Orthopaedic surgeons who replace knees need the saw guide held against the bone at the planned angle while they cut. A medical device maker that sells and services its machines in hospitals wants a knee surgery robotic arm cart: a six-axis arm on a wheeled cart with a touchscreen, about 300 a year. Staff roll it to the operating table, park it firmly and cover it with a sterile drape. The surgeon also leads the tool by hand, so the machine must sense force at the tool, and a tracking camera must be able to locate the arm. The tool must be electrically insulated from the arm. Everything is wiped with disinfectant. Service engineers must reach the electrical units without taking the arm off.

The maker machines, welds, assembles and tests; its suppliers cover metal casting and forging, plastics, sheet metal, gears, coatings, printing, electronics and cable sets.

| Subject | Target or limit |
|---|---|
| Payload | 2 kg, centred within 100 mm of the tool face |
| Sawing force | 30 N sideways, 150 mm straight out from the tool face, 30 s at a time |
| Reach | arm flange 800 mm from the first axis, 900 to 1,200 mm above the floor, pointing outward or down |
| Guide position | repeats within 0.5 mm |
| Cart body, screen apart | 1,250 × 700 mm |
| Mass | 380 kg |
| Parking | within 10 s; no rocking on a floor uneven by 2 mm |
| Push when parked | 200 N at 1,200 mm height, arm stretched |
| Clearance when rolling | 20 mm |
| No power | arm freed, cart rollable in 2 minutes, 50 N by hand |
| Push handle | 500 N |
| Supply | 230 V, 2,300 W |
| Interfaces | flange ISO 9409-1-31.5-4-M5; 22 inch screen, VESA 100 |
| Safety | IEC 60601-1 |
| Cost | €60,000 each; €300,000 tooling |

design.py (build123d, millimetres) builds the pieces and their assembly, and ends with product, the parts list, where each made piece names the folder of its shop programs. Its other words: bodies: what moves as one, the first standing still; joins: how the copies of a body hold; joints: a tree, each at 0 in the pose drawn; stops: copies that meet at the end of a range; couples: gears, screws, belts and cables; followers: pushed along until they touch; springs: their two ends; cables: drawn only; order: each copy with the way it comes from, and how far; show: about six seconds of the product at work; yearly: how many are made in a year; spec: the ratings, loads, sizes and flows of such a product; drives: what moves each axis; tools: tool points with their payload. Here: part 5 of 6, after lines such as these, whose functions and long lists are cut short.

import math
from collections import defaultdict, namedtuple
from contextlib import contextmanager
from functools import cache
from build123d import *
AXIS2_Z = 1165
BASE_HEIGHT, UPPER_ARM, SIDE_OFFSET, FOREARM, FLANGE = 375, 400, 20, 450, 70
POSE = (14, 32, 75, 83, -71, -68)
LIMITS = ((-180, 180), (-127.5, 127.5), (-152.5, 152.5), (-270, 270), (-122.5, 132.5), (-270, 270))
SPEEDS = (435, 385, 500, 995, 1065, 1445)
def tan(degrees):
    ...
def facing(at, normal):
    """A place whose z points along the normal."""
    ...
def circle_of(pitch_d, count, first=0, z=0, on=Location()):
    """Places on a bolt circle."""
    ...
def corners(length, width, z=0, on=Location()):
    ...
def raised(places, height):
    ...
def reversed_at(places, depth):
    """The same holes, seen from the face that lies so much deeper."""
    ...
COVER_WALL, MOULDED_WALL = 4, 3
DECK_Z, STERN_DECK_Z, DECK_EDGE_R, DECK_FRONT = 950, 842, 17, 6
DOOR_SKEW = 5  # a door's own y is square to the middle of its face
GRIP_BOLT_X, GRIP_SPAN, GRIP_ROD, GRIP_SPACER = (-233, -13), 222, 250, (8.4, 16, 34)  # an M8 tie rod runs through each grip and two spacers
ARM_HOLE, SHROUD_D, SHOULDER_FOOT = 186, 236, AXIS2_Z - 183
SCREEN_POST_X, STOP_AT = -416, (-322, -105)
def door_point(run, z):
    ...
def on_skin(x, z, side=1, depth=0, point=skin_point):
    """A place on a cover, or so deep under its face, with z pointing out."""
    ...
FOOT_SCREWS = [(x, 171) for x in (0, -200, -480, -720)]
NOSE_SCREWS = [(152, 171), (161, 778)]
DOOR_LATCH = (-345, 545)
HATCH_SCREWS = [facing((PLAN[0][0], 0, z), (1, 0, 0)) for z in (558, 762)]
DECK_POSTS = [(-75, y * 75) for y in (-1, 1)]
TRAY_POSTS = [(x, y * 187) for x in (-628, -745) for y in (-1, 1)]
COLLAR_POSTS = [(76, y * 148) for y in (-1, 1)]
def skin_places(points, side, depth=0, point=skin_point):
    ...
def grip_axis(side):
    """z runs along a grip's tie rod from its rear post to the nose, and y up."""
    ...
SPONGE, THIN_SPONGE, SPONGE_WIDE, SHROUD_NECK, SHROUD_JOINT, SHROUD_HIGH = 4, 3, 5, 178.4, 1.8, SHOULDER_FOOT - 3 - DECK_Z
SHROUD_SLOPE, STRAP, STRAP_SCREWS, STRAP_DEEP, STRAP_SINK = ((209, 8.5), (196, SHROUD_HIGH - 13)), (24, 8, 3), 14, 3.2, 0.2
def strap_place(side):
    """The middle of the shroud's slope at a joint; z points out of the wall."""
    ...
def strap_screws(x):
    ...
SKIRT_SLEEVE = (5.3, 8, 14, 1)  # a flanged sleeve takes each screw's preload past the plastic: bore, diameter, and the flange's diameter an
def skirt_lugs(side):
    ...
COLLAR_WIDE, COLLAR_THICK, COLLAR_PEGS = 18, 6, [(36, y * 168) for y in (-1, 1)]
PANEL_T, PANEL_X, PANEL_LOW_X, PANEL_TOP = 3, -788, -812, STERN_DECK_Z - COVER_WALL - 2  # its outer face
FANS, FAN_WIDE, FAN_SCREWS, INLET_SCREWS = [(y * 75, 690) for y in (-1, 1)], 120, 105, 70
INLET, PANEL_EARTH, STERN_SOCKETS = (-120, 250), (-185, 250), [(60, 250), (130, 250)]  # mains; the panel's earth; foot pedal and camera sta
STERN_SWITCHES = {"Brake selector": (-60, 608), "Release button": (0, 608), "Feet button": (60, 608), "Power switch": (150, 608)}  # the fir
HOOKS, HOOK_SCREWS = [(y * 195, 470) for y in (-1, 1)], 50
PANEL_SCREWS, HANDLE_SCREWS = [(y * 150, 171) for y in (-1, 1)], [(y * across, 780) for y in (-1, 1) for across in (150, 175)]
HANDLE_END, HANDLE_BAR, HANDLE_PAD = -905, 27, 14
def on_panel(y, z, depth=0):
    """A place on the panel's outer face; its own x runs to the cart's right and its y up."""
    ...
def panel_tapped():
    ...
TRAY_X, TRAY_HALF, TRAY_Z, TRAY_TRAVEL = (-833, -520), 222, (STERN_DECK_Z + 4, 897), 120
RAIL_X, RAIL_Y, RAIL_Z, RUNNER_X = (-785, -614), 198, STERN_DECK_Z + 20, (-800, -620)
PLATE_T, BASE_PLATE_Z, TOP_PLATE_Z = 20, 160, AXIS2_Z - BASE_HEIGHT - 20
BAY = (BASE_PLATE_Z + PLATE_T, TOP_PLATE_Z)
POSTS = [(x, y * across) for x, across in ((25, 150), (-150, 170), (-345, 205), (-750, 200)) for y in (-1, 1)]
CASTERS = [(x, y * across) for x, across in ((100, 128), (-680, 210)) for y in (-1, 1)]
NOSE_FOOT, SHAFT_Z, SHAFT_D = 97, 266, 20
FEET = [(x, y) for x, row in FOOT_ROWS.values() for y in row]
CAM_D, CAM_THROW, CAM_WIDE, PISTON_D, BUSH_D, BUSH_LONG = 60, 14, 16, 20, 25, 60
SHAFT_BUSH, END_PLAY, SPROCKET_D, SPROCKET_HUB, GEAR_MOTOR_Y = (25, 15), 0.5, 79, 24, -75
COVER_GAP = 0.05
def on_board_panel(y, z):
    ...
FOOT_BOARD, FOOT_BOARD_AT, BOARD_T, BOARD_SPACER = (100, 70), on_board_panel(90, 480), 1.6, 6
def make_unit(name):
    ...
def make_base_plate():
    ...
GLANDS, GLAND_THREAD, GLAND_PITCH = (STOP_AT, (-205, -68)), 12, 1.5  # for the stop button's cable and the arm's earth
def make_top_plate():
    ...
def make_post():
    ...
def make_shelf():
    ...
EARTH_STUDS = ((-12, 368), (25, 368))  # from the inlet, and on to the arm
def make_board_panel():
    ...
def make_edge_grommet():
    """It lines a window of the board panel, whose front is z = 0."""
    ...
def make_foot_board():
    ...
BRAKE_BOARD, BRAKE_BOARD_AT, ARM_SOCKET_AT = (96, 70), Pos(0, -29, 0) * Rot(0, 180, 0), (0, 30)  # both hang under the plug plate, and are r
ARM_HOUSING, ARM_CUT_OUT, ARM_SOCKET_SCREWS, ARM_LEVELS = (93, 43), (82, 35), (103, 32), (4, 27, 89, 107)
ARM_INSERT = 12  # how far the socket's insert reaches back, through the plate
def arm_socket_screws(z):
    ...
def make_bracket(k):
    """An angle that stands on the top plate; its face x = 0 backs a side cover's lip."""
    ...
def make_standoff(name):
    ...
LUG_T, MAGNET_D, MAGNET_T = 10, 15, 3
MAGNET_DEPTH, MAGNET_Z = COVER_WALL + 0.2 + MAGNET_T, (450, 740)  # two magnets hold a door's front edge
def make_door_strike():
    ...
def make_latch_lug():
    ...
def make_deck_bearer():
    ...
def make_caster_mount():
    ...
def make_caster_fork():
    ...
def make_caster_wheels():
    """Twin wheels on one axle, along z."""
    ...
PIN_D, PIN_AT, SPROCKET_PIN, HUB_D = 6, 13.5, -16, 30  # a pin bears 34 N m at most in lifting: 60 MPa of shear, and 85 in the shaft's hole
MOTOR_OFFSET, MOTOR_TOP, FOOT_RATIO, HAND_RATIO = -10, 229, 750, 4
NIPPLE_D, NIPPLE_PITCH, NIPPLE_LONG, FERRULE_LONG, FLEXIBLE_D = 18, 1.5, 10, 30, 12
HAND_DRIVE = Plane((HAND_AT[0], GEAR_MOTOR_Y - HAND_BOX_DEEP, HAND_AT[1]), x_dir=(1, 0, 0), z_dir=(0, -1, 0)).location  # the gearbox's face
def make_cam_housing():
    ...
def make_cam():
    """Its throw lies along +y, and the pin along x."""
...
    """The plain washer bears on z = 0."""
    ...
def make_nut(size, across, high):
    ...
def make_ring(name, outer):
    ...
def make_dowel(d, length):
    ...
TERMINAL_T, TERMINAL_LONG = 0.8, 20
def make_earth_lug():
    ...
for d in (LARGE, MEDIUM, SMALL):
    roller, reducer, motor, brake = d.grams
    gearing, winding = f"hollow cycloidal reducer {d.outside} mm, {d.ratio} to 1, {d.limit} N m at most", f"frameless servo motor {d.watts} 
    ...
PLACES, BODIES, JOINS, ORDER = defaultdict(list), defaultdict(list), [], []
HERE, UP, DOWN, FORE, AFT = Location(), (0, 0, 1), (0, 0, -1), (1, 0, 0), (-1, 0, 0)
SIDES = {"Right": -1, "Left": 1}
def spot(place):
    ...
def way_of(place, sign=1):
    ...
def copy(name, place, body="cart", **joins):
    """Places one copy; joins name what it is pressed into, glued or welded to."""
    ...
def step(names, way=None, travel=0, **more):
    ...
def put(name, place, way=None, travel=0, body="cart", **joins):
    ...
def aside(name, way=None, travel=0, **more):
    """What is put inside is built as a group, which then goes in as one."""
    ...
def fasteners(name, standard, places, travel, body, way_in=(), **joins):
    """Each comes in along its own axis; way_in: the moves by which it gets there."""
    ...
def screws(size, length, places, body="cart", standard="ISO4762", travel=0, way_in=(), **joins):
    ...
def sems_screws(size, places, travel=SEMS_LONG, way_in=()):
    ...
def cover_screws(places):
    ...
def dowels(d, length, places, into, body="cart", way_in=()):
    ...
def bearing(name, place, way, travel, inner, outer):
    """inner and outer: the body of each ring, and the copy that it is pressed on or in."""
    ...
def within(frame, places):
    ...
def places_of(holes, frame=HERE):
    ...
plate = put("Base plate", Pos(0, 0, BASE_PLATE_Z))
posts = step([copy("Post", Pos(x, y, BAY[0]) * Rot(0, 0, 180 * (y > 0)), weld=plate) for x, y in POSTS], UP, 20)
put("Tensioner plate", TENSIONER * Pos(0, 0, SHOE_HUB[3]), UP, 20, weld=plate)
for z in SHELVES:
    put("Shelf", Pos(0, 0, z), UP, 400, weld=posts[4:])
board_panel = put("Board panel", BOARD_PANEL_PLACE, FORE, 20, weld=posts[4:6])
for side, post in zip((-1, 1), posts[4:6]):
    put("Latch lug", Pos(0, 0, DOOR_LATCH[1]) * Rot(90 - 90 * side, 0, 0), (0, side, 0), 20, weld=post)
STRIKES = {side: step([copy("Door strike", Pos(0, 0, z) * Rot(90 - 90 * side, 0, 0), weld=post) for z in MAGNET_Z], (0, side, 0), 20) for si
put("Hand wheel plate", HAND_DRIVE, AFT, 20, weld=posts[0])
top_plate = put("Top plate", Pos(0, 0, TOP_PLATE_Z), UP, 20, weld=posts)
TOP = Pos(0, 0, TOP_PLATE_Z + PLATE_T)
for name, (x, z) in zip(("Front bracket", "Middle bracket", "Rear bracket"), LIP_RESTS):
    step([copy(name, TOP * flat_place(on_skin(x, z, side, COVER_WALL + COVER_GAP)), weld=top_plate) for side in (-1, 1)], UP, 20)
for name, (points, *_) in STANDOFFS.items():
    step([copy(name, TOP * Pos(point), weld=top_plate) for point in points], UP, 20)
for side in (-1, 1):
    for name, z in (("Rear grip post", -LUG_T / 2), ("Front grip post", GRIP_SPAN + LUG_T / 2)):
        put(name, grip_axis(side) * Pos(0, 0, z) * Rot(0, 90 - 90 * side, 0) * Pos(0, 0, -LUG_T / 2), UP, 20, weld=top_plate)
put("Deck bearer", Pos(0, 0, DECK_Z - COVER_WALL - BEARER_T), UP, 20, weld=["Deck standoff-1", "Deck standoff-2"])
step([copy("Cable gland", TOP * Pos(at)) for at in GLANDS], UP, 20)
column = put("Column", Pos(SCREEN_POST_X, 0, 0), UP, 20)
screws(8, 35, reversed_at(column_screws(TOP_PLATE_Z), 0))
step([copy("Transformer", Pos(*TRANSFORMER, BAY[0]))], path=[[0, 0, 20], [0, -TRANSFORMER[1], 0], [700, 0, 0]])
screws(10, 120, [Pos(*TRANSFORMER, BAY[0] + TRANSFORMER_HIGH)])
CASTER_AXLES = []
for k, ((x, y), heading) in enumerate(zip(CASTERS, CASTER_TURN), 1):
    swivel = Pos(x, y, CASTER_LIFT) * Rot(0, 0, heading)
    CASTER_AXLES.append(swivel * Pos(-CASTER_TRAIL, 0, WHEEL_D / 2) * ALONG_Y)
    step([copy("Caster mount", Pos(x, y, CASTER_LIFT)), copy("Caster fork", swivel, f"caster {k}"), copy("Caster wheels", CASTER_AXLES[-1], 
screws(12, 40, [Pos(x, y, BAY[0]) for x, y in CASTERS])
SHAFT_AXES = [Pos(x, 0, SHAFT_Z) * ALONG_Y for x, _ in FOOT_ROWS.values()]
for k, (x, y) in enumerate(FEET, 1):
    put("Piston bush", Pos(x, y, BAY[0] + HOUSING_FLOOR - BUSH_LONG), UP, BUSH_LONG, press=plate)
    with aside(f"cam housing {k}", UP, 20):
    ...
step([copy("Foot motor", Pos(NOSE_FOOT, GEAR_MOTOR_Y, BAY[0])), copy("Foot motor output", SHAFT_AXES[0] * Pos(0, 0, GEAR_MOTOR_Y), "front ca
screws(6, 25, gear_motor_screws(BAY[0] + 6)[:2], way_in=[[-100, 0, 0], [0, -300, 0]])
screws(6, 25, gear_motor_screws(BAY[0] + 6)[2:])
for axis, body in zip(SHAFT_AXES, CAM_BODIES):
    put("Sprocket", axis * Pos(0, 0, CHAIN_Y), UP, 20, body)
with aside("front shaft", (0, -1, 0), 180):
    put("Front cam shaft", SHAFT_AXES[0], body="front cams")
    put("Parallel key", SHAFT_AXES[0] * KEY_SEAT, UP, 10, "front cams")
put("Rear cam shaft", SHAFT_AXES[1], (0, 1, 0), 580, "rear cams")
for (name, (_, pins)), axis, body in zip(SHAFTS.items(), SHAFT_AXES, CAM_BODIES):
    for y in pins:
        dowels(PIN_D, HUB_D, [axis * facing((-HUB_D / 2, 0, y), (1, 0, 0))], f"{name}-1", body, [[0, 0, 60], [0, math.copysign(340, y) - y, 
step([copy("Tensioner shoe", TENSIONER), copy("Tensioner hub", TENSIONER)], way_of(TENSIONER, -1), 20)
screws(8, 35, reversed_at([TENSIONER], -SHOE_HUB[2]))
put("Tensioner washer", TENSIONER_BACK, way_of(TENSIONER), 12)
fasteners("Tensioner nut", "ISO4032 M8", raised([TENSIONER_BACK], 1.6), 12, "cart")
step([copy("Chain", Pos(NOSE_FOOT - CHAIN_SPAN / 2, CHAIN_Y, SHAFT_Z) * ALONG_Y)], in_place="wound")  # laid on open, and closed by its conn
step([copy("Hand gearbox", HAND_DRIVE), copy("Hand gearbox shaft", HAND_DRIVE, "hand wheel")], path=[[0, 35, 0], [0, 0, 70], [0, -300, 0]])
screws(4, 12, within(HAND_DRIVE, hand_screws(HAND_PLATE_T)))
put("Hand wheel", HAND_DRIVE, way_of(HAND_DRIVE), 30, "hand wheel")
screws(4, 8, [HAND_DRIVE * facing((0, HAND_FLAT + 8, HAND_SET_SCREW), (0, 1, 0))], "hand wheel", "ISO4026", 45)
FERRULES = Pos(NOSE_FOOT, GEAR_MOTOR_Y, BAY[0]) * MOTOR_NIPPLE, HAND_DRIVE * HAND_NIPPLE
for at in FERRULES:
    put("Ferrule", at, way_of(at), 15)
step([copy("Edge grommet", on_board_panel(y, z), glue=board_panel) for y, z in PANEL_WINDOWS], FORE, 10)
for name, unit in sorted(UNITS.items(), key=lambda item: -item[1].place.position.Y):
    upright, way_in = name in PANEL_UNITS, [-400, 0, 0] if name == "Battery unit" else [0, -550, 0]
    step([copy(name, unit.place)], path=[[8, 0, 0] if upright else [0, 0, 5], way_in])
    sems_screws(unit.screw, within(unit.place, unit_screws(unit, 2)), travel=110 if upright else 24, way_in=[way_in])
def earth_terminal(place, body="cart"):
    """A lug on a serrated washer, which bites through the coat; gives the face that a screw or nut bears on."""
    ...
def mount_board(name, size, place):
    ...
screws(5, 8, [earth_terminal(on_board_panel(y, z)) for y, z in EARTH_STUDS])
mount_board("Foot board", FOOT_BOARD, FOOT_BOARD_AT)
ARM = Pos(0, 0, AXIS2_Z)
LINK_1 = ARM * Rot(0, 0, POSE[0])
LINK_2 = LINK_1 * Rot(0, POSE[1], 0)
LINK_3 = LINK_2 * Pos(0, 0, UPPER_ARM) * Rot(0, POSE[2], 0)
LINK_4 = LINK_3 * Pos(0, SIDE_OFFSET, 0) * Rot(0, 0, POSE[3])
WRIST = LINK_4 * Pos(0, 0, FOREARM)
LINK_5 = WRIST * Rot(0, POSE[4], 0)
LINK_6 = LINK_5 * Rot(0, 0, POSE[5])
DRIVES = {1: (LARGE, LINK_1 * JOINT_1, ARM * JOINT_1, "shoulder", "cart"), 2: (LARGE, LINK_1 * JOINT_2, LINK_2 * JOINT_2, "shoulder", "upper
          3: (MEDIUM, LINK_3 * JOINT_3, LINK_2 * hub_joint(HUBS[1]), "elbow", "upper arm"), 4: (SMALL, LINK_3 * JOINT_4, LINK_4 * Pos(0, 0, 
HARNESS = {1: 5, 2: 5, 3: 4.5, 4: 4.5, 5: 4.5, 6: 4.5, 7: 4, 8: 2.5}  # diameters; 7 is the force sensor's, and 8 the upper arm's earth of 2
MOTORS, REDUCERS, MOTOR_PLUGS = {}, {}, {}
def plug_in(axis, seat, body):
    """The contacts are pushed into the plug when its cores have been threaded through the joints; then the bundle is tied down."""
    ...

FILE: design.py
def fit_drive(axis):
    """Builds a drive on the bench, and screws it into its seat."""
    d, case, output, fixed, driven = DRIVES[axis]
    rotor, front, back, name = f"rotor {axis}", way_of(case), way_of(case, -1), lambda part: f"{d.name} {part}"
    with aside(f"drive {axis}", front, 80 - d.tail):
        housing = put(name("motor housing"), case, body=fixed)
        stator = put(name("stator"), case, back, 50, fixed, glue=housing)
        with aside(rotor, back, 80):
            shaft = put(name("rotor shaft"), case, body=rotor)
            MOTORS[axis] = [stator, put(name("rotor"), case, front, 70, rotor, glue=shaft)]
            bearing(d.bearing[0], case * Pos(0, 0, d.front_seat), front, 30, (rotor, shaft), (fixed, housing))
            bearing(d.bearing[0], case * Pos(0, 0, d.rear_seat - d.bearing[3]), back, 40, (rotor, shaft), (fixed, None))
        put(name("wave spring"), case * Pos(0, 0, d.rear_seat - d.bearing[3] - WAVE_HIGH), back, 40, fixed)
        shield = put(name("end shield"), case, back, 40, fixed)
        put("Lead bush", case * lead_place(d, d.shield), back, 10, fixed, glue=shield)
        step([copy(name("brake"), case, fixed), copy(name("brake disc"), case, rotor, press=shaft)], back, 30)
        # The reducer is pressed on while the shaft's rear end still stands free behind the brake, for the anvil
        put(name("diamond pin"), *case_dowel(d, -DOWEL_IN, case), front, DIAMOND_PIN_LONG, fixed, glue=housing)  # anaerobic retaining compound
        REDUCERS[axis] = step([copy(name("reducer input"), case, rotor, press=shaft), copy(name("reducer output"), output, driven), copy(name("reducer case"), case, fixed)], front, 20)[:2]
        step([copy(name("encoder"), case, fixed), copy(name("encoder disc"), case, rotor, glue=shaft)], back, 30)
        lead = case * lead_place(d, d.tail - GUIDE_T) * Rot(0, 180, 0)
        with aside(f"guide {axis}", back, 10):
            put(name("tube guide"), case, body=fixed)
            step([copy("Socket spacer", at, fixed) for at in socket_screws(0, lead)], back, 10)
            screws(3, 8, reversed_at(socket_screws(0, lead), GUIDE_T), fixed, "ISO10642")
        screws(d.tie, d.tie_screw, within(case, reversed_at(tie_places(d, d.tail - GUIDE_T), 0)), fixed)
        plug_in(axis, lead * Pos(0, 0, SOCKET_SPACER), fixed)
        step([copy(name("outer race"), case, fixed), copy(name("inner race"), output, driven)], front, 25)
    screws(d.screw, d.case_screw, case_places(d, d.out - d.screw - 0.4, case), fixed)


def fit_seal(axis, link):
    """Presses the dowel and the seal into a link, and the cable tube with its seat."""
    d, _, output, _, driven = DRIVES[axis]
    dowels(d.screw, out_dowel_long(d), reversed_at(out_dowel(d, d.out + d.web, output), 0), link, driven)
    put(f"{d.name} lip seal", output, way_of(output, -1), 25, driven, press=link)
    seat = put(f"{d.name} tube seat", output, way_of(output, -1), 70, driven, press=link)
    put(f"{d.name} cable tube", output, way_of(output, -1), 80, driven, press=seat)


def close_joint(axis):
    """Screws a link to its reducer."""
    d, _, output, _, driven = DRIVES[axis]
    screws(d.screw, d.out_screw, out_places(d, d.out + d.web, output), driven, *(("ISO10642", 290) if d is SMALL else ()))


def fit_cap(name, frame, places, body):
    put(name, frame, way_of(frame * places[0]), 20, body)
    fasteners("Cap screw", None, within(frame, raised(places, MOULDED_WALL)), 40, body)

# ---------------------------------------------------------------- base and shoulder; they pass under the deck's bearer and drop on their dowels
ARM_SOCKET = TOP * Pos(ARM_SOCKET_AT) * Rot(0, 180, 0)
dowels(8, 24, [TOP * at * Pos(0, 0, -12) for at in FOOT_DOWELS], top_plate)
with aside("base and shoulder", path=[[0, 0, 32], [500, 0, 0]]):
    base = put("Base", ARM)
    screws(5, 8, [earth_terminal(ARM * ARM_EARTH)])
    put("Base seal", Pos(0, 0, DECK_Z), UP, 10, glue=base)
    fit_seal(1, base)
    with aside("shoulder", UP, 140):
        put("Shoulder", LINK_1, body="shoulder")
        fit_drive(1)
        fit_drive(2)
    close_joint(1)
    with aside("plug plate", DOWN, 40):
        put("Plug plate", TOP)
        put("Arm socket", ARM_SOCKET, DOWN, 30)
        screws(4, 8, within(TOP, arm_socket_screws(-ARM_LEVELS[0])), travel=35)
        mount_board("Brake board", BRAKE_BOARD, TOP * BRAKE_BOARD_AT)
    screws(4, 16, within(TOP, reversed_at(circle_of(PLUG_PLATE_SCREWS, 4), 0)), standard="ISO10642")
screws(12, 40, corners(FOOT_BOLTS, FOOT_BOLTS, SPOT_FACE, ARM), travel=190)
put("Arm plug", ARM_SOCKET, DOWN, 40, press="Arm socket-1")

# ---------------------------------------------------------------- covers; doors, stern panel and side covers come off while the deck and the arm stay on
with aside("deck", path=[[0, 0, 112], [-900, 0, 0]]):
    deck = put("Deck", HERE)
    for hand, side in SIDES.items():
        put(f"{hand} grip", HERE, (0, 0.707 * side, 0.707), 50, glue=deck)
        for z, way in ((0, -1), (GRIP_SPAN - GRIP_SPACER[2], 1)):
            put("Grip spacer", grip_axis(side) * Pos(0, 0, z), way_of(grip_axis(side), way), 25)
    put("Stop button", Pos(*STOP_AT, DECK_Z), UP, 50)
    put("Panel nut", Pos(*STOP_AT, DECK_Z - COVER_WALL - 4), DOWN, 50)
cover_screws([Pos(x, y, DECK_Z) for x, y in DECK_POSTS])
fasteners("Grip rod", f"ROD M8x{GRIP_ROD}", [grip_axis(side) * Pos(0, 0, GRIP_ROD - LUG_T) for side in (-1, 1)], GRIP_ROD, "cart")
fasteners("Grip nut", "ISO4032 M8", [grip_axis(side) * Pos(0, 0, GRIP_SPAN + LUG_T) for side in (-1, 1)], 12, "cart")
for hand, side in SIDES.items():
    step([copy(f"{hand} cover", HERE)], path=[[0, 0, -40], [0, 200 * side, 0]])
    cover_screws(skin_places(FOOT_SCREWS, side, COVER_GAP))
with aside("stern panel", AFT, 80):
    put("Stern panel", HERE)
    step([copy("Fan", reversed_at([on_panel(y, z)], PANEL_T)[0]) for y, z in FANS], FORE, 20)
    screws(4, 12, [at for y, z in FANS for at in corners(FAN_SCREWS, FAN_SCREWS, 0, on_panel(y, z))], standard="ISO7380")
    put("Mains inlet", on_panel(*INLET), AFT, 50)
    screws(3, 8, raised(places_of(panel_tapped()), 4), standard="ISO7380")
    screws(5, 10, [on_panel(*PANEL_EARTH)], standard="ISO7380")
    put("Nut", earth_terminal(on_panel(*PANEL_EARTH, PANEL_T) * Rot(0, 180, 0)), FORE, 10)
    step([copy("Panel socket", on_panel(y, z)) for y, z in STERN_SOCKETS], AFT, 30)
    step([copy(name, on_panel(*at)) for name, at in STERN_SWITCHES.items()], AFT, 50)
    step([copy("Panel nut", on_panel(y, z, PANEL_T + 4)) for y, z in (*STERN_SOCKETS, *STERN_SWITCHES.values())], FORE, 50)
    step([copy("Cable hook", on_panel(y, z)) for y, z in HOOKS], AFT, 20)
    sems_screws(4, reversed_at([on_panel(y, z + k * HOOK_SCREWS / 2) for y, z in HOOKS for k in (-1, 1)], PANEL_T))
sems_screws(4, [on_panel(y, z) for y, z in PANEL_SCREWS])
put("Nose cover", HERE, FORE, 200)
cover_screws(skin_places(NOSE_SCREWS, -1, COVER_GAP) + skin_places(NOSE_SCREWS, 1, COVER_GAP))
put("Hatch", HERE, FORE, 30)
screws(2.2, 9.5, reversed_at(HATCH_SCREWS, COVER_WALL), standard="TAPPING", way_in=[[-225, 0, 0], [0, 400, 0]])
step([copy("Deck seal", Pos(DECK_FRONT + SPONGE / 2, 0, 0) * Rot(0, 0, half_turn), glue=deck) for half_turn in (0, 180)], FORE, 10)
nose_cap = put("Nose cap", HERE, FORE, 200)
# The shroud's halves are pressed together and screwed to their straps; adhesive tape seals them to the deck, and peels off
with aside("rear shroud", path=[[0, 0, 1], [-130, 0, 0]]):
    shroud = put("Shroud", Pos(0, 0, DECK_Z), glue=deck)
    step([copy("Shroud seal", Pos(0, 0, DECK_Z) * Rot(0, 0, side * 90), glue=shroud) for side in (-1, 1)], FORE, 10)
    for at in within(Pos(0, 0, DECK_Z), map(strap_place, (-1, 1))):
        put("Shroud strap", at * Pos(0, 0, -STRAP_DEEP - STRAP[2]), way_of(at, -1), 20)
    screws(3, 8, within(Pos(0, 0, DECK_Z), strap_screws(-1)), standard="ISO10642")
step([copy("Shroud", Pos(0, 0, DECK_Z) * Rot(0, 0, 180), glue=nose_cap)], path=[[0, 0, 1], [130, 0, 0]])
screws(3, 8, within(Pos(0, 0, DECK_Z), strap_screws(1)), standard="ISO10642")
with aside("collar", UP, 20):
    put("Collar", Pos(0, 0, DECK_Z))
    step([copy("Peg", Pos(x, y, DECK_Z + COLLAR_THICK)) for x, y in COLLAR_PEGS], UP, 20)
    screws(6, 16, reversed_at([Pos(x, y, DECK_Z) for x, y in COLLAR_PEGS], 0), standard="ISO10642")
screws(5, 20, [Pos(x, y, DECK_Z + COLLAR_THICK) for x, y in COLLAR_POSTS], standard="ISO10642")
put("Handle", HERE, AFT, 40)
screws(8, 30, [on_panel(y, z, 2 - HANDLE_PAD) for y, z in HANDLE_SCREWS], standard="ISO7380")
for hand, side in SIDES.items():
    step([copy(f"{hand} tray rail", HERE), copy(f"{hand} tray runner", HERE, "tray")], UP, 20)
screws(5, 16, [Pos(x, y, STERN_DECK_Z + 2) for x, y in TRAY_POSTS], standard="ISO7380")
put("Tray", HERE, UP, 50, "tray", glue=["Left tray runner-1", "Right tray runner-1"])
for hand, side in SIDES.items():
    step([copy("Skirt spacer", at) for at in raised(skirt_lugs(side), COVER_WALL)], DOWN, 20)
    put(f"{hand} skirt", HERE, (0, side, 0), 350)
    step([copy("Skirt sleeve", at) for at in skirt_lugs(side)], DOWN, 10)
    screws(5, 40, reversed_at(skirt_lugs(side), SKIRT_SLEEVE[3]))

# ---------------------------------------------------------------- upper arm, elbow and forearm
with aside("upper arm", way_of(DRIVES[2][2]), 140):
    upper_arm = put("Upper arm", LINK_2, body="upper arm")
    fit_seal(2, upper_arm)
    fit_seal(3, upper_arm)
    screws(5, 8, [earth_terminal(LINK_2 * UPPER_ARM_EARTH, "upper arm")], "upper arm", travel=30)
close_joint(2)
with aside("elbow", way_of(DRIVES[3][2], -1), 125):
    put("Elbow", LINK_3, body="elbow")
    fit_drive(3)
    fit_drive(4)
close_joint(3)
with aside("forearm", way_of(LINK_4), 110):
    forearm = put("Forearm", LINK_4, body="forearm")
    fit_seal(4, forearm)
close_joint(4)

# ---------------------------------------------------------------- wrist
CHEEKS = WRIST * FORK
BEVEL_RATIO = BEVEL_TEETH[1] / BEVEL_TEETH[0]
ROLL_WHEEL_TURN = -POSE[5] * BEVEL_RATIO  # with the bevel teeth in mesh
WHEELS = {5: LINK_5 * cheek_place(1), 6: LINK_5 * cheek_place(-1) * Rot(0, 0, ROLL_WHEEL_TURN)}
WORMS = {}
with aside("wrist", way_of(CHEEKS, -1), 200):
    fork = put("Fork", CHEEKS, body="forearm")
    dowels(4, 16, [CHEEKS * Pos(*FORK_DOWEL, WRIST_SEAM - 8)], fork, "forearm")
    for axis, side in ((5, 1), (6, -1)):
        seat = CHEEKS * worm_place(side)
        put("Shim", seat * Pos(0, 0, WORM_TIP[0] - WORM_SHIM), way_of(seat), 100, "forearm")
        bearing("7196", seat * Pos(0, 0, WORM_TIP[0]), way_of(seat), 100, (f"rotor {axis}", None), ("forearm", None))
        put("Sleeve shim", seat * Pos(0, 0, WORM_BEARING - SETTING_SHIM), way_of(seat), 30, "forearm")
    with aside("wrist body", way_of(CHEEKS, -1), 90):
        wrist_body, rearward = put("Wrist body", LINK_5, body="wrist"), way_of(LINK_6, -1)
        with aside("flange", way_of(LINK_6), 60):
            flange = put("Flange", LINK_6, body="flange")
            bearing("71803", LINK_5 * Pos(0, 0, ROLL_BEARINGS[1]), rearward, 55, ("flange", flange), ("wrist", wrist_body))
            put("Bearing spacer", LINK_6 * Pos(0, 0, ROLL_BEARINGS[0] + 5), rearward, 50, "flange")
        bearing("71803", LINK_5 * Pos(0, 0, ROLL_BEARINGS[0]), rearward, 65, ("flange", flange), ("wrist", wrist_body))
        put("Pinion shim", LINK_6 * Pos(0, 0, ROLL_BEARINGS[0] - BEVEL_SHIM), rearward, 60, "flange")
        put("Bevel pinion", LINK_6, rearward, 60, "flange", glue=flange)
        put("End washer", LINK_6 * Pos(0, 0, PINION_TOE - 1), rearward, 45, "flange")
        screws(3, 8, [LINK_6 * facing((0, 0, PINION_TOE - 1), DOWN)], "flange")
        put("Body cap", LINK_5, rearward, 10, "wrist", press=wrist_body)
    for axis, side, name, body in ((5, 1, "Pitch wheel", "wrist"), (6, -1, "Roll wheel", "roll wheel")):
        cheek, out = CHEEKS * cheek_place(side), way_of(WHEELS[axis])
        with aside(name.lower(), out, 50):
            wheel = put(name, WHEELS[axis], body=body)
            dowels(3, 8, within(WHEELS[axis], rim_places(WHEEL_FLANGE)[4:]), wheel, body)
            put("Wheel rim", WHEELS[axis], out, 20, body)
            screws(3, 8, within(WHEELS[axis], rim_places(WHEEL_Y[1])[:4]), body, "ISO10642")
            bearing("6706", cheek * Pos(0, 0, LIP_Y), way_of(cheek, -1), 25, (body, wheel), ("forearm", fork))
            if axis == 5:
                dowels(3, 10, within(WHEELS[5], hub_places(25)[3:]), wheel, body)
            else:
                bearing("6705", cheek * Pos(0, 0, BODY_Y - 4), way_of(cheek, -1), 20, (body, wheel), ("wrist", wrist_body))
                put("Bevel shim", WHEELS[6] * Pos(0, 0, BEVEL_SEAT[1] - BEVEL_SHIM), way_of(cheek, -1), 15, body)
                put("Bevel wheel", WHEELS[6], way_of(cheek, -1), 15, body, glue=wheel)
        if axis == 5:
            screws(4, 12, within(WHEELS[5], hub_places(14.5)[:3]), body)
        with aside(f"wrist cover {axis}", out, 20):
            cover = put("Wrist cover", cheek, body="forearm", press=fork)
            put("Cover shim", cheek * Pos(0, 0, COVER_BEARING_Y[1]), way_of(cheek, -1), 15, "forearm")
            bearing("6805", cheek * Pos(0, 0, COVER_BEARING_Y[0]), way_of(cheek, -1), 15, (body, wheel), ("forearm", cover))
        put("Filler plug", CHEEKS * filler_place(side), out, 15, "forearm")
    # Each worm is screwed into its wheel's throat and clamped by its sleeve, with 10 N m; then its motor plugs in and is screwed down, and the set screw is drawn tight last
    for axis, side in ((5, 1), (6, -1)):
        seat, rotor = CHEEKS * worm_place(side), f"rotor {axis}"
        back, motor = way_of(seat), seat * Pos(0, 0, MOTOR_FACE) * Rot(0, 0, 90 - 90 * side)
        WORMS[axis] = seat * Rot(0, 0, 180 + WHEEL_TEETH * (POSE[4] + WRIST_TILT - 180 - ROLL_WHEEL_TURN * (axis == 6)))
        with aside(f"worm drive {axis}", path=[[run * v for v in back] for run in (6 * WORM_LEAD, 80)], lead=round(WORM_LEAD, 4), at=spot(seat)):
            worm = put("Worm", WORMS[axis], body=rotor)
            put("Tip shim", seat * Pos(0, 0, WORM_TIP[1]), way_of(seat, -1), 10, rotor)
            bearing("71801", seat * Pos(0, 0, WORM_BEARING), back, 30, (rotor, worm), ("forearm", None))
        put("Sleeve shim", seat * Pos(0, 0, WORM_BEARING + 5), back, 30, "forearm")
        put("Bearing sleeve", seat, back, 30, "forearm")
        put("Motor flange", motor * Rot(0, 180, 0), back, 20, "forearm")
        MOTORS[axis] = step([copy("Wrist motor", motor, "forearm"), copy("Wrist motor shaft", WORMS[axis] * Pos(0, 0, MOTOR_FACE) * Rot(0, 0, WORM_FLAT), rotor)], back, 20)
        screws(3, 20, within(CHEEKS, raised(lug_places(side), MOTOR_FLANGE + 4)), "forearm")
        screws(4, 4, [WORMS[axis] * over_flat(SHAFT_FLAT + 4)], rotor, "ISO4026", 45)
        plug_in(axis, motor * WRIST_SOCKET, "forearm")
screws(4, 25, within(LINK_4, seam_places(FORK_SCREWS_TOP, -16)), "forearm")
screws(4, 20, within(LINK_4, reversed_at(seam_places(FORK_SCREWS_LOW), FOREARM_END_WALL)), "forearm")

# ---------------------------------------------------------------- caps and sockets
put("Belly cover", LINK_4, way_of(LINK_4 * BELLY), 20, "forearm")
screws(3, 10, within(LINK_4, raised(BELLY_SCREWS, BELLY_COVER - 3.5)), "forearm")
put("Pad bush", LINK_4 * PAD_WINDOW * Pos(0, 0, -9), way_of(LINK_4 * PAD_WINDOW), 12, "forearm", glue=forearm)
with aside("connector pad", way_of(LINK_4 * PAD_WINDOW), 20):
    pad = put("Connector pad", LINK_4, body="forearm")
    sockets = step([copy(name, LINK_4 * at, "forearm", glue=pad) for name, at in zip(("Sensor socket", "Sensor socket", "Capped socket"), SOCKETS)], way_of(LINK_4 * SOCKETS[0]), 10)
screws(3, 10, within(LINK_4, raised(PAD_SCREWS, 3)), "forearm")
screws(4, 6, [LINK_4 * SPINE_BOSS], "forearm", "ISO7380")
fit_cap("Shoulder dome", LINK_1 * DOME_SEAT, DOME_SCREWS, "shoulder")
fit_cap("Shoulder cap", LINK_2, cap_places(HUBS[0]), "upper arm")
fit_cap("Upper arm cap", LINK_2, cap_places(HUBS[1]), "upper arm")
fit_cap("Elbow cap", LINK_3, ELBOW_CAP_SCREWS, "elbow")

# ---------------------------------------------------------------- force sensor and tool
ALONG_TOOL = way_of(LINK_6)
dowels(5, 10, within(LINK_6, raised([FLANGE_DOWEL], FLANGE - 5)), flange, "flange")
put("Sensor adapter", LINK_6, ALONG_TOOL, 10, "flange")
screws(5, 16, within(LINK_6, flange_places(ADAPTER_Z[1] - 6)), "flange")
RELIEF = LINK_6 * CABLE_BLOCK * facing((10, 0, -11), DOWN)
step([copy(name, place, "flange") for name, place in (("Sensor body", LINK_6), ("Sensor board", LINK_6), ("Sensor plate", LINK_6), ("Strain relief", RELIEF))], ALONG_TOOL, 30)
screws(3, 25, within(LINK_6, sensor_screw_places(SENSOR_Z[0] - 3.7)), "flange", travel=40)
with aside("insulator", ALONG_TOOL, 10):
    insulator = put("Insulator", LINK_6, body="flange")
    step([copy("Insert", at, "flange", glue=insulator) for at in within(LINK_6, tool_screw_places(INSERT_Z, 0))], way_of(LINK_6, -1), 25)
    dowels(4, 10, within(LINK_6, reversed_at(tool_dowel(SENSOR_Z[1] + 5.5, SENSOR_DOWEL), 0)), insulator, "flange")
step([copy("Washer", at, "flange") for at in within(LINK_6, tool_screw_places(WASHER_SEAT, 60))], ALONG_TOOL, 15)
screws(4, 12, within(LINK_6, tool_screw_places(WASHER_SEAT + 0.8, 60)), "flange", travel=25)
with aside("interface", ALONG_TOOL, 10):
    interface = put("Tool interface", LINK_6, body="flange")
    dowels(4, 10, within(LINK_6, reversed_at(tool_dowel(INSULATOR_END + 4.5, INTERFACE_DOWEL), 0)), interface, "flange")
    for size, pin in tool_pins(INTERFACE_FLOOR - 5):
        dowels(size, 10, [LINK_6 * pin], interface, "flange")
screws(4, 16, within(LINK_6, tool_screw_places(INTERFACE_FLOOR - 5, 0)), "flange")
with aside("tool", ALONG_TOOL, 35):
    put("Tool frame", LINK_6, body="flange")
    put("Tool base", LINK_6, way_of(LINK_6, -1), 10, "flange", weld="Tool frame-1")
    first, second = (LINK_6 * STAR_FACE * at * Pos(0, 0, STAR_PIN[2] - STAR_PIN[1]) for at in STAR_PINS)
    dowels(*STAR_PIN[:2], [first], "Tool frame-1", "flange")
    put("Star diamond pin", second * Rot(0, 0, 90), way_of(second), STAR_PIN[1], "flange", glue="Tool frame-1")  # anaerobic retaining compound
step([copy("Thumb screw", at, "flange") for at in within(LINK_6, thumb_places(TOOL_BASE))], ALONG_TOOL, 40)
with aside("tracker", way_of(LINK_6 * STAR_FACE), 10):
    star = put("Tracker star", LINK_6 * STAR_FACE, body="flange")
    for at in within(LINK_6 * STAR_FACE, reflector_places()):
        put("Reflector", at, way_of(at), 3, "flange", glue=star)
screws(3, 8, [LINK_6 * STAR_FACE * Pos(0, 0, 3.5)], "flange")
PLUG = LINK_4 * SOCKETS[0] * Pos(0, 0, 3)
put("Sensor plug", PLUG, way_of(PLUG), 10, "forearm", press=sockets[0])  # its coupling nut screws on the socket

# ---------------------------------------------------------------- screen, then the doors
put("Column cover", HERE, UP, 150, glue=deck)
put("Grommet", GROMMET, way_of(GROMMET), 10, snap="Column cover-1")
PIVOTS = screen_pivots()
SCREEN_BODIES = ("cart", "lower link", "upper link", "screen head", "screen")
# Each pivot's screw is drawn tight on its shoulder, and its spring presses the link on the friction washer: 18 N m
put("King pin", PIVOTS[0], UP, KING_PIN_DEEP + 5, glue=column)
put("Column washer", PIVOTS[0] * Pos(0, 0, -WASHER_T), UP, 40)
with aside("lower link", UP, 45):
    link = put("Lower link", PIVOTS[0] * LOWER_LINK_LAID.inverse(), body="lower link")
    put("King pin bush", PIVOTS[0], DOWN, 35, "lower link", press=link)
    dowels(*STOP_PIN, reversed_at([PIVOTS[0] * Pos(STOP_R, 0, STOP_PIN[1] - WASHER_T - STOP_GROOVE[1] + 0.5)], 0), link, "lower link")
put("Spring washer", PIVOTS[0] * Pos(0, 0, LINK_HIGH - SPRING_HIGH), UP, 20)
put("Pivot cap", PIVOTS[0], UP, 20)
screws(8, 25, [PIVOTS[0] * Pos(0, 0, LINK_HIGH + CAP_HIGH)], standard="ISO10642")
for k, parts in enumerate(([("Upper link", PIVOTS[1])], [("Tilt head", SWIVEL), ("Tilt plate", TILT_AXIS)]), 1):
    put("Friction washer", PIVOTS[k] * Pos(0, 0, -WASHER_T), UP, 10, SCREEN_BODIES[k])
    step([copy(name, place, body) for (name, place), body in zip(parts, SCREEN_BODIES[k + 1:])], UP, 10)
    put("Spring washer", PIVOTS[k] * Pos(0, 0, SPRING_SEAT), UP, 20, SCREEN_BODIES[k])
    put("Shoulder screw", PIVOTS[k] * Pos(0, 0, SPRING_SEAT + SPRING_HIGH), UP, 60, SCREEN_BODIES[k])
with aside("screen", way_of(CARRIER), 20):
    put("Screen carrier", CARRIER, body="screen")
    step([copy("Screen grip", CARRIER * Rot(0, 0, half_turn), "screen") for half_turn in (0, 180)], way_of(CARRIER, -1), 10)
    screws(4, 16, [CARRIER * Pos(side * x, y, CARRIER_T) for x, y in GRIP_SCREWS for side in (-1, 1)], "screen", "ISO7380")
    step([copy(name, SCREEN_FACE, "screen") for name in ("Screen", "Screen glass")], way_of(CARRIER), 10)
    screws(4, 16, places_of(carrier_holes(), CARRIER), "screen", "ISO10642")
screws(4, 16, reversed_at(corners(VESA, VESA, 0, CARRIER), 3), "screen")
for hand, side in SIDES.items():
    with aside(f"{hand.lower()} door", (0, side, 0), 100):
        door = put(f"{hand} door", Rot(0, 0, -side * DOOR_SKEW))
        for z, strike in zip(MAGNET_Z, STRIKES[side]):
            at = on_skin(POSTS[1][0], z, side, MAGNET_DEPTH, door_point)
            put("Door magnet", at, way_of(at, -1), 10, glue=door, magnet=strike)
    cover_screws(skin_places([DOOR_LATCH], side, COVER_GAP, door_point))


# ================================================================ joints and drives
def hinge(name, on, moves, place, **more):
    return {"name": name, "type": "hinge", "on": on, "moves": moves, "at": spot(place), "axis": way_of(place), **more}


TILT_RANGE = [SCREEN_TILT - TILT_SWING, SCREEN_TILT + TILT_SWING]
LINKS = ("cart", "shoulder", "upper arm", "elbow", "forearm", "wrist", "flange")
AXES_AT = (LINK_1, LINK_2 * ALONG_Y, LINK_3 * ALONG_Y, LINK_4, LINK_5 * ALONG_Y, LINK_6)
# The controller keeps the arm off the screen, its column and the deck, and keeps axes 5 and 6 within the sensor's loop.
# The sensor's adapter meets the fork and the belly cover in the last 5 and 4 degrees of axis 5; the ranges are the bare arm's
JOINTS = [hinge(f"axis {k + 1}", LINKS[k], LINKS[k + 1], AXES_AT[k], range=[limit - POSE[k] for limit in LIMITS[k]]) for k in range(6)]
JOINTS += [hinge(f"rotor {axis}", fixed, f"rotor {axis}", case) for axis, (_, case, _, fixed, _) in DRIVES.items()]
JOINTS += [hinge(f"rotor {axis}", "forearm", f"rotor {axis}", place) for axis, place in WORMS.items()] + [hinge("roll wheel", "forearm", "roll wheel", WHEELS[6])]
for k, ((x, y), axle) in enumerate(zip(CASTERS, CASTER_AXLES), 1):
    JOINTS += [hinge(f"caster {k}", "cart", f"caster {k}", Pos(x, y, 130)), hinge(f"wheels {k}", f"caster {k}", f"wheels {k}", axle)]
JOINTS += [hinge("feet", "cart", "front cams", SHAFT_AXES[0], range=[0, 180]), hinge("rear cams", "cart", "rear cams", SHAFT_AXES[1]), hinge("hand wheel", "cart", "hand wheel", HAND_DRIVE)]
JOINTS += [{"name": f"foot {k}", "type": "slide", "on": "cart", "moves": f"foot {k}", "at": [x, y, BAY[0]], "axis": UP, "range": [0, 2 * CAM_THROW]} for k, (x, y) in enumerate(FEET, 1)]
JOINTS += [{"name": "tray", "type": "slide", "on": "cart", "moves": "tray", "at": [-700, 0, RAIL_Z], "axis": AFT, "range": [0, TRAY_TRAVEL]}]
JOINTS += [hinge(name, SCREEN_BODIES[k], SCREEN_BODIES[k + 1], PIVOTS[k], range=limits, holds_by=[washer, f"{piece}-1"]) for k, (name, washer, piece, limits) in enumerate((
    ("screen arm", "Column washer-1", "Lower link", list(SWING)), ("screen elbow", "Friction washer-1", "Upper link", [-236, 30]), ("screen swivel", "Friction washer-2", "Tilt head", [-182, 10])))]
JOINTS += [hinge("screen tilt", "screen head", "screen", TILT_AXIS * Rot(0, 90, 0), range=TILT_RANGE, holds_by=["Tilt head-1", "Tilt plate-1"])]

COUPLES = [{"follows": f"rotor {axis}", "drive": f"axis {axis}", "ratio": -DRIVES[axis][0].ratio, "between": REDUCERS[axis], "unit": True} for axis in DRIVES]
# The wrist is a differential: the roll wheel lies on axis 5, so it and the motor of axis 6 also turn whenever axis 5 does; each couple names one drive only
COUPLES += [{"follows": "rotor 5", "drive": "axis 5", "ratio": WHEEL_TEETH, "between": ["Worm-1", "Wheel rim-1"]},
            {"follows": "roll wheel", "drive": "axis 6", "ratio": -BEVEL_RATIO, "between": ["Bevel wheel-1", "Bevel pinion-1"]},
            {"follows": "rotor 6", "drive": "roll wheel", "ratio": -WHEEL_TEETH, "between": ["Worm-2", "Wheel rim-2"]},
            {"follows": "rear cams", "drive": "feet", "between": ["Sprocket-2", "Sprocket-1"], "belt": "Chain-1"},
            {"follows": "hand wheel", "drive": "feet", "ratio": FOOT_RATIO / HAND_RATIO, "between": ["Hand gearbox shaft-1", "Foot motor output-1"]}]  # through the gearbox, the flexible shaft and the motor's own gearing

def drive(axis, gearing, torque, peak, limit, **more):
    """The driver holds the peak to what the gearing may carry. The speed is the bare arm's; in surgery the tool moves at 250 mm/s at most."""
    return {"joint": f"axis {axis}", "by": MOTORS[axis], "rated": round(gearing * torque, 1), "peak": round(min(gearing * peak, limit), 1), "speed": SPEEDS[axis - 1], "brake": True, **more}


MOTOR_DRIVES = [drive(axis, d.ratio * GEAR_EFFICIENCY, d.torque, d.peak, d.limit) for axis, (d, *_) in DRIVES.items()]
MOTOR_DRIVES += [drive(5, WHEEL_TEETH * WORM_EFFICIENCY, WRIST_TORQUE, WRIST_PEAK, WRIST_LIMITS[0]), drive(6, WHEEL_TEETH * WORM_EFFICIENCY * BEVEL_RATIO, WRIST_TORQUE, WRIST_PEAK, WRIST_LIMITS[1], **{"with": "axis 5"}),
                 {"joint": "feet", "by": ["Foot motor-1", "Foot motor output-1"], "rated": 60, "peak": 80, "speed": 24}]  # lifting takes 53; it has no brake: its worm locks itself, and the cams rest at dead centre


def on(body, frame, *points):
    return [(body, (frame * Pos(point)).position) for point in points]


def cable(d, route, finish="black rubber"):
    """A cable along straight runs, bent round each corner at three and a half diameters."""
    points = [point for _, point in route]
    runs = [b - a for a, b in zip(points, points[1:])]
    ways = [run.normalized() for run in runs]
    through, room = [(route[0][0], points[0], ways[0])], [run.length * (0.98 if k in (0, len(runs) - 1) else 0.49) for k, run in enumerate(runs)]
    for k, (body, point) in enumerate(route[1:-1]):
        cut = min(3.5 * d * tan(ways[k].get_angle(ways[k + 1]) / 2), room[k], room[k + 1])
        through += [(body, point - ways[k] * cut, ways[k])] * (cut > 0.5) + [(body, point + ways[k + 1] * cut, ways[k + 1])]
    through.append((route[-1][0], points[-1], ways[-1]))
    return {"d": d, "finish": finish, "through": [[body, [round(v, 2) for v in point], [round(v, 4) for v in way]] for body, point, way in through]}


def in_cart(d, *points, finish="grey rubber"):
    return cable(d, on("cart", HERE, *points), finish)


def flexible_shaft():
    """It rises from the foot motor, and turns aft into the hand wheel's gearbox in one arc of R92."""
    low, high = (at * Pos(0, 0, FERRULE_LONG) for at in FERRULES)
    bend = Pos(low.position.X, low.position.Y, high.position.Z - low.position.X + high.position.X)
    return {"d": FLEXIBLE_D, "finish": "black plastic", "through": [["cart", spot(low), UP], ["cart", spot(bend), UP], ["cart", spot(high), AFT]]}


def under_lug(place, run):
    """A straight run into the barrel of an earth lug."""
    return [tuple((place * Pos(0, -TERMINAL_LONG - along, TERMINAL_T + 2.4)).position) for along in (run, 0)]


def into_plug(axis, *points):
    """The last corners before a motor's plug, measured from its tie."""
    return on(*MOTOR_PLUGS[axis], *points, (0, 0, -TIE_BAND[0] / 2))


def into_socket(k):
    """From where the sensor's cable branches, through the pad's bush to a socket."""
    y = (-3, 3, 0)[k]
    return on("forearm", LINK_4, (-17, 0, 215), (-30, y, 260), (-30, y, 305)) + on("forearm", LINK_4 * SOCKETS[k], (0, 0, -11), (0, 0, -5))


IN_TUBES = {1: (6.4, (2, 3, 1, 4, 5, 6, 7)), 2: (4.4, (3, 4, 5, 6, 7)), 4: (3, (5, 6, 7))}  # rings in the tubes: 17.8 in a bore of 19, 13.3 in 19 and 14, 10.5 in 12


def in_tube(axis, k):
    radius, cables = IN_TUBES[axis]
    return tuple(circle_of(2 * radius, len(cables), 180)[cables.index(k)].position)[:2] if k in cables else (0, 0)


def harness(k):
    """The way of a bundle; each has its own place in the hollow shafts, where it twists."""
    a, b = in_tube(1, k)
    route = on("cart", TOP, (5 * k - 22, ARM_SOCKET_AT[1], ARM_INSERT), (5 * k - 22, ARM_SOCKET_AT[1], 45), (a, b, 90), (a, b, 125))
    route += on("shoulder", LINK_1, (a, b, SHOULDER_FOOT - AXIS2_Z - LARGE.tail))
    route += on("shoulder", LINK_1, (a, b, -75))
    if k == 1:
        return route + on("shoulder", LINK_1, (-8, -23, -26)) + into_plug(1, (0, 0, 20))
    if k == 2:
        return route + on("shoulder", LINK_1, (-18, -53, -32)) + into_plug(2, (0, 0, 20))
    a, b = in_tube(2, k)
    x = 4.6 * (k - 5)
    route += on("shoulder", LINK_1, (a, -8, -35), (a, -8, b), (a, 26, b)) + on("upper arm", LINK_2, (a, 150, b), (a, 187, b))
    if k == 8:
        return route + on("upper arm", LINK_2, (42, 180, -16)) + on("upper arm", LINK_2, *under_lug(UPPER_ARM_EARTH, 18))
    route += on("upper arm", LINK_2, (x, 187, 34), (x, 164.5, 55), (x, 163, 85), (x, 140, 200), (x, 153, 310), (x, 157, 338), (x, 156.5, 357.5), (x, 183, 372), (a, 183, UPPER_ARM + b), (a, 140, UPPER_ARM + b))
    route += on("elbow", LINK_3, (a, 55, b))
    if k == 3:
        return route + on("elbow", LINK_3, (a, 26, b), (-20, 0, -38), (-30, -42, -38)) + into_plug(3, (0, 0, 18))
    if k == 4:
        return route + on("elbow", LINK_3, (a, 22, b), (-10, -32, -6), (-10, -32, -40)) + into_plug(4, (0, 0, 20))
    c, e = in_tube(4, k)
    route += on("elbow", LINK_3, (c, SIDE_OFFSET - 4, b), (c, SIDE_OFFSET + e, 40)) + on("forearm", LINK_4, (c, e, 135), (c, e, 175))
    if k == 7:
        return route + into_socket(0)[1:]
    return route + into_plug(k, (0, 0, 19))


def bundle(k):
    """From its tie, a motor's cores fan out to the plug's back."""
    lead = cable(HARNESS[k], harness(k), {7: "black rubber", 8: EARTH}.get(k, "orange rubber"))
    if k in MOTOR_PLUGS:
        body, tie = MOTOR_PLUGS[k]
        lead["through"].append([body, spot(tie * Pos(2.3, 0, PLUG_HIGH - TIE_Z)), way_of(tie, -1)])
    return lead


EARTH = "#9ab520 rubber"
HOOD_SIDE, BOARD_PLUGS = ARM_SOCKET_AT[1] - ARM_HOUSING[1] / 2, -BOARD_SPACER - BOARD_T - 9
SENSOR_LOOP = (on("forearm", PLUG, (0, -22, 29), (0, -70, 29)) + on("forearm", LINK_4, (-104, -125, 350), (-112, -128, 410), (-112, -50, 418), (-100, 45, 410))
               + on("flange", RELIEF, (-42, 0, 32), (-34, 0, 52), (0, 0, 40), (0, 0, 20)))
# At the first two pivots the screen's cable rises where the next link never passes, and comes down over the axis, so that it keeps its length
SCREEN_LEAD = (on("cart", HERE, (-490, -40, 753), (-490, -40, 830), (SCREEN_POST_X, -32, 860), (SCREEN_POST_X + 4, -32, 945), (SCREEN_POST_X + 25, -24, 976), (SCREEN_POST_X + 32, 0, SCREEN_LEAD_Z), (SCREEN_POST_X + 72, 0, SCREEN_LEAD_Z),
                  (SCREEN_POST_X + 44, 0, COLUMN_TOP + 100), (SCREEN_POST_X, 0, COLUMN_TOP + 100))
               + on("lower link", PIVOTS[0], (0, 0, 56), (40, 34, 50), (68, 30, 44), (95, 8, 61), (190, 8, 122), (228, 32, 142), (LINK_SPANS[0] - 15, 58, LINK_RISE + 30), (LINK_SPANS[0] - 15, 58, LINK_RISE + 150), (LINK_SPANS[0], 0, LINK_RISE + 150))
               + on("upper link", PIVOTS[1], (0, 0, 62), (LEAD_HOLE.position.X, 0, 62), (LEAD_HOLE.position.X, 0, 10), (LINK_SPANS[1] - 60, 0, 12), (LINK_SPANS[1] - 35, 0, -25)) + on("screen", CARRIER, (0, -90, -25), (0, -90, CARRIER_T)))
CABLES = [
    in_cart(9, (-767, -120, 250), (-735, -120, 250), (-735, -152, 318), (-290, -152, 318), (-290, -140, 390)),  # inlet to filter
    in_cart(4, (-767, -100, 250), (-745, -100, 250), (-745, -140, 305), (-560, -140, 305), (-360, -38, 305), *under_lug(on_board_panel(*EARTH_STUDS[0]), 43), finish=EARTH),  # earth of the frame
    in_cart(4, (-790, -140, 236), (-790, -140, 200), *under_lug(on_panel(*PANEL_EARTH, PANEL_T) * Rot(0, 180, 0), 30), finish=EARTH),  # earth of the stern panel
    in_cart(4, *under_lug(ARM * ARM_EARTH, 40)[::-1], (GLANDS[1][0] + 39, GLANDS[1][1], 850), (*GLANDS[1], 850), (*GLANDS[1], 330), (-200, 25, 318), *under_lug(on_board_panel(*EARTH_STUDS[1]), 30), finish=EARTH),  # earth of the arm
    in_cart(9, (-290, -95, 390), (-290, -95, 288)),  # filter to transformer
    in_cart(7, (-590, -110, 332), (-255, -110, 332), (-255, -95, 540), (-280, -95, 560), (-280, -95, 587)),  # battery unit to the 24 V supply
    in_cart(9, (-215, -60, 288), (-215, -60, 440), (-250, 25, 550), (-250, 25, 600)),  # to the contactor
    in_cart(9, (-280, 14, 600), (-280, 14, 535), (-397, 14, 535)),  # contactor to controller
    in_cart(7, (-357, -75, 230), (-590, -75, 230)),  # to the battery unit
    in_cart(7, (-590, -90, 322), (-350, -90, 322), (-350, -90, 700), (-407, -90, 700)),  # battery unit to the computer
    in_cart(7, (-590, -70, 332), (-350, -70, 332), (-350, -70, 600), (-397, -70, 600)),  # battery unit to the controller's logic
    in_cart(4, (-590, -125, 332), (-350, -125, 332), (-350, -125, 700), (-407, -125, 700)),  # battery unit to the computer's data port
    in_cart(4, (-746, 150, 608), (-731, 150, 608), (-731, 110, 365), (-680, 110, 365), (-680, 110, 345)),  # power switch to the battery unit's remote input
    in_cart(5, (-285, -50, 680), (-285, 5, 680)),  # 24 V to the safety relay
    in_cart(5, (-285, 75, 680), (-285, 120, 680)),  # 24 V to the network switch
    in_cart(5, (-275, 52, 600), (-275, 52, 495), (-307, 52, 495)),  # 24 V from the safety relay to the foot board
    in_cart(6, (-307, 128, 480), (-250, 128, 480), (-20, GEAR_MOTOR_Y, 385), (NOSE_FOOT - 39, GEAR_MOTOR_Y, 385)),  # foot motor and its limit switches
    in_cart(4, (-307, 52, 465), (-280, 52, 465), (-280, 40, 410), (-397, 40, 410)),  # feet up, down, set and locked
    in_cart(5, (*STOP_AT, DECK_Z - 42), (*STOP_AT, 755), (-270, 30, 745), (-270, 30, 700)),  # stop button
    in_cart(4, (-298, 12, 600), (-298, 12, 555), (-397, 12, 555)),  # safe torque off
    in_cart(5, (-766, 60, 250), (-735, 60, 250), (-735, 60, 520), (-697, 60, 520)),  # pedal to the controller's enabling input
    in_cart(5, (-280, -55, 587), (-280, -55, 560), (-358, -55, 560), (-358, -55, 652), (-722, -30, 652), (-722, 0, 608), (-746, 0, 608)),  # 24 V to the release button alone
    in_cart(3, (-755, -50, 608), (-755, -10, 608)),  # from it to the selector
    in_cart(6, (-746, -60, 608), (-722, -60, 608), (-722, -20, 652), (-358, -20, 652), (-358, -24, 557), (-150, -24, 557), (-36, -24, 715), (-36, HOOD_SIDE, 715)),  # selector to the arm's plug and the brake board
    in_cart(4, (-746, 60, 608), (-722, 60, 608), (-722, 60, 652), (-345, 60, 652), (-345, 52, 422), (-285, 52, 422), (-285, 68, 455), (-307, 68, 455)),  # feet button to the foot board's J4, both cores: it has no other feed
    in_cart(6, (-766, 130, 250), (-735, 130, 250), (-735, 150, 310), (-262, 150, 310), (-262, 142, 420), (-262, 142, 595)),  # camera stand
    in_cart(5, (-280, 140, 705), (-280, 140, 752), (-370, 140, 752), (-370, 140, 710), (-407, 140, 710)),  # network, computer
    in_cart(5, (-290, 130, 595), (-290, 130, 570), (-290, -8, 555), (-397, -8, 555)),  # network, controller
    in_cart(4, (-285, -125, 712), (-285, -125, 761), (-720, -125, 761), (-720, -132, 720), (-760, -132, 720)),  # fans
    in_cart(4, (-775, -15, 690), (-775, 15, 690)),
    in_cart(18, (-397, -42, 540), (ARM_SOCKET_AT[0], -42, 540), (*ARM_SOCKET_AT, 640), (*ARM_SOCKET_AT, TOP_PLATE_Z + PLATE_T - ARM_LEVELS[3]), finish="orange rubber"),  # controller to arm
    cable(5, on("cart", TOP, (0, HOOD_SIDE, -80), (0, -14, -80), (0, -2, -38), (0, -2, BOARD_PLUGS)), "grey rubber"),  # brake board to the brakes
    *(cable(5, on("cart", TOP, (x, HOOD_SIDE, -40), (x, -55, -40), (x, -55, BOARD_PLUGS)), "grey rubber") for x in (-18, 18)),  # to the brake board, from the controller and from the selector
    *(bundle(k) for k in HARNESS),
    *(cable(4, on(fixed, case * lead_place(d, 0), (0, 0, d.tail - GUIDE_T - SOCKET_SPACER - TIE_SHEET + SOCKET_BACK[2]), (0, 0, -3 - d.stator_length)), "orange rubber") for d, case, _, fixed, _ in DRIVES.values()),  # from the sockets to the windings
    *(cable(3, into_socket(k)) for k in (1, 2)),  # spare lines
    flexible_shaft(),
    cable(5, SENSOR_LOOP),
    cable(6, SCREEN_LEAD, "#e4e4e0 rubber"),
]

if __name__ == "__main__":
    assembly = Compound(children=[
        PLACES["Base plate"][0] * make_base_plate(),  # Base plate-1
        *[at * make_post() for at in PLACES["Post"]],  # Post
        *[at * make_shelf() for at in PLACES["Shelf"]],  # Shelf
        PLACES["Board panel"][0] * make_board_panel(),  # Board panel-1
        *[at * make_latch_lug() for at in PLACES["Latch lug"]],  # Latch lug
        *[at * make_door_strike() for at in PLACES["Door strike"]],  # Door strike
        PLACES["Top plate"][0] * make_top_plate(),  # Top plate-1
        *[at * make_bracket(0) for at in PLACES["Front bracket"]],  # Front bracket
        *[at * make_bracket(1) for at in PLACES["Middle bracket"]],  # Middle bracket
        *[at * make_bracket(2) for at in PLACES["Rear bracket"]],  # Rear bracket
        *[at * make_standoff("Deck standoff") for at in PLACES["Deck standoff"]],  # Deck standoff
        *[at * make_standoff("Collar standoff") for at in PLACES["Collar standoff"]],  # Collar standoff
        *[at * make_standoff("Tray standoff") for at in PLACES["Tray standoff"]],  # Tray standoff
        PLACES["Deck bearer"][0] * make_deck_bearer(),  # Deck bearer-1
        PLACES["Column"][0] * make_column(),  # Column-1
        *[at * make_screw("ISO4762", 8, 35) for at in PLACES["Screw M8x35"]],  # Screw M8x35
        PLACES["Transformer"][0] * make_transformer(),  # Transformer-1
        PLACES["Screw M10x120"][0] * make_screw("ISO4762", 10, 120),  # Screw M10x120-1
        *[at * make_caster_mount() for at in PLACES["Caster mount"]],  # Caster mount
        *[at * make_caster_fork() for at in PLACES["Caster fork"]],  # Caster fork
        *[at * make_caster_wheels() for at in PLACES["Caster wheels"]],  # Caster wheels
        *[at * make_screw("ISO4762", 12, 40) for at in PLACES["Screw M12x40"]],  # Screw M12x40
        *[at * make_bush(PISTON_D, BUSH_D, BUSH_LONG) for at in PLACES["Piston bush"]],  # Piston bush
        *[at * make_cam_housing() for at in PLACES["Cam housing"]],  # Cam housing
        *[at * make_bush(SHAFT_D, *SHAFT_BUSH) for at in PLACES["Shaft bush"]],  # Shaft bush
        *[at * make_screw("ISO4762", 6, 25) for at in PLACES["Screw M6x25"]],  # Screw M6x25
        *[at * make_foot_spring() for at in PLACES["Foot spring"]],  # Foot spring
        *[at * make_piston() for at in PLACES["Piston"]],  # Piston
        *[at * make_foot_pad() for at in PLACES["Foot pad"]],  # Foot pad
        *[at * make_cam() for at in PLACES["Cam"]],  # Cam
        PLACES["Foot motor"][0] * make_gear_motor(),  # Foot motor-1
        PLACES["Foot motor output"][0] * make_gear_motor_output(),  # Foot motor output-1
        *[at * make_sprocket() for at in PLACES["Sprocket"]],  # Sprocket
        PLACES["Front cam shaft"][0] * make_cam_shaft("Front cam shaft"),  # Front cam shaft-1
        PLACES["Parallel key"][0] * make_parallel_key(),  # Parallel key-1
        *[at * make_dowel(PIN_D, HUB_D) for at in PLACES["Dowel 6x30"]],  # Dowel 6x30
        *[at * make_dowel(5, 32) for at in PLACES["Dowel 5x32"]],  # Dowel 5x32
        PLACES["Rear cam shaft"][0] * make_cam_shaft("Rear cam shaft"),  # Rear cam shaft-1

        PLACES["Chain"][0] * make_chain(),  # Chain-1
        PLACES["Tensioner plate"][0] * make_tensioner_plate(),  # Tensioner plate-1
        PLACES["Tensioner shoe"][0] * make_tensioner_shoe(),  # Tensioner shoe-1
        PLACES["Tensioner hub"][0] * make_tensioner_hub(),  # Tensioner hub-1
        PLACES["Tensioner washer"][0] * make_sleeve(8.4, 16, 1.6),  # Tensioner washer-1
        PLACES["Tensioner nut"][0] * make_nut(8, 13, 6.8),  # Tensioner nut-1
        *[at * make_edge_grommet() for at in PLACES["Edge grommet"]],  # Edge grommet
        PLACES["Network switch"][0] * make_unit("Network switch"),  # Network switch-1
        *[at * make_screw("ISO4762", 4, 8) for at in PLACES["Screw M4x8"]],  # Screw M4x8
        *[at * make_sems_screw(4) for at in PLACES["Sems screw M4"]],  # Sems screw M4
        *[at * make_sems_screw(5) for at in PLACES["Sems screw M5"]],  # Sems screw M5
        PLACES["Safety relay"][0] * make_unit("Safety relay"),  # Safety relay-1
        PLACES["Controller"][0] * make_unit("Controller"),  # Controller-1
        *[at * make_screw("ISO4762", 5, 8) for at in PLACES["Screw M5x8"]],  # Screw M5x8
        PLACES["Computer"][0] * make_unit("Computer"),  # Computer-1
        PLACES["Power supply"][0] * make_unit("Power supply"),  # Power supply-1
        PLACES["Battery unit"][0] * make_unit("Battery unit"),  # Battery unit-1
        PLACES["Mains filter"][0] * make_unit("Mains filter"),  # Mains filter-1
        *[at * make_sleeve(5.3, 10, TERMINAL_T) for at in PLACES["Lock washer"]],  # Lock washer
        *[at * make_earth_lug() for at in PLACES["Earth lug"]],  # Earth lug
        *[at * make_sleeve(3.2, 6, BOARD_SPACER) for at in PLACES["Board spacer"]],  # Board spacer
        PLACES["Foot board"][0] * make_foot_board(),  # Foot board-1
        *[at * make_screw("ISO4762", 3, 12) for at in PLACES["Screw M3x12"]],  # Screw M3x12
        *[at * make_dowel(8, 24) for at in PLACES["Dowel 8x24"]],  # Dowel 8x24
        PLACES["Base"][0] * make_base(),  # Base-1
        *[at * make_lip_seal(LARGE) for at in PLACES["Large lip seal"]],  # Large lip seal
        *[at * make_cable_tube(LARGE) for at in PLACES["Large cable tube"]],  # Large cable tube
        PLACES["Shoulder"][0] * make_shoulder(),  # Shoulder-1
        *[at * make_motor_housing(LARGE) for at in PLACES["Large motor housing"]],  # Large motor housing
        *[at * make_stator(LARGE) for at in PLACES["Large stator"]],  # Large stator
        *[at * make_rotor_shaft(LARGE) for at in PLACES["Large rotor shaft"]],  # Large rotor shaft
        *[at * make_rotor(LARGE) for at in PLACES["Large rotor"]],  # Large rotor
        *[at * make_ring("6805", outer=False) for at in PLACES["Bearing 6805 inner"]],  # Bearing 6805 inner
        *[at * make_ring("6805", outer=True) for at in PLACES["Bearing 6805 outer"]],  # Bearing 6805 outer
        *[at * make_end_shield(LARGE) for at in PLACES["Large end shield"]],  # Large end shield
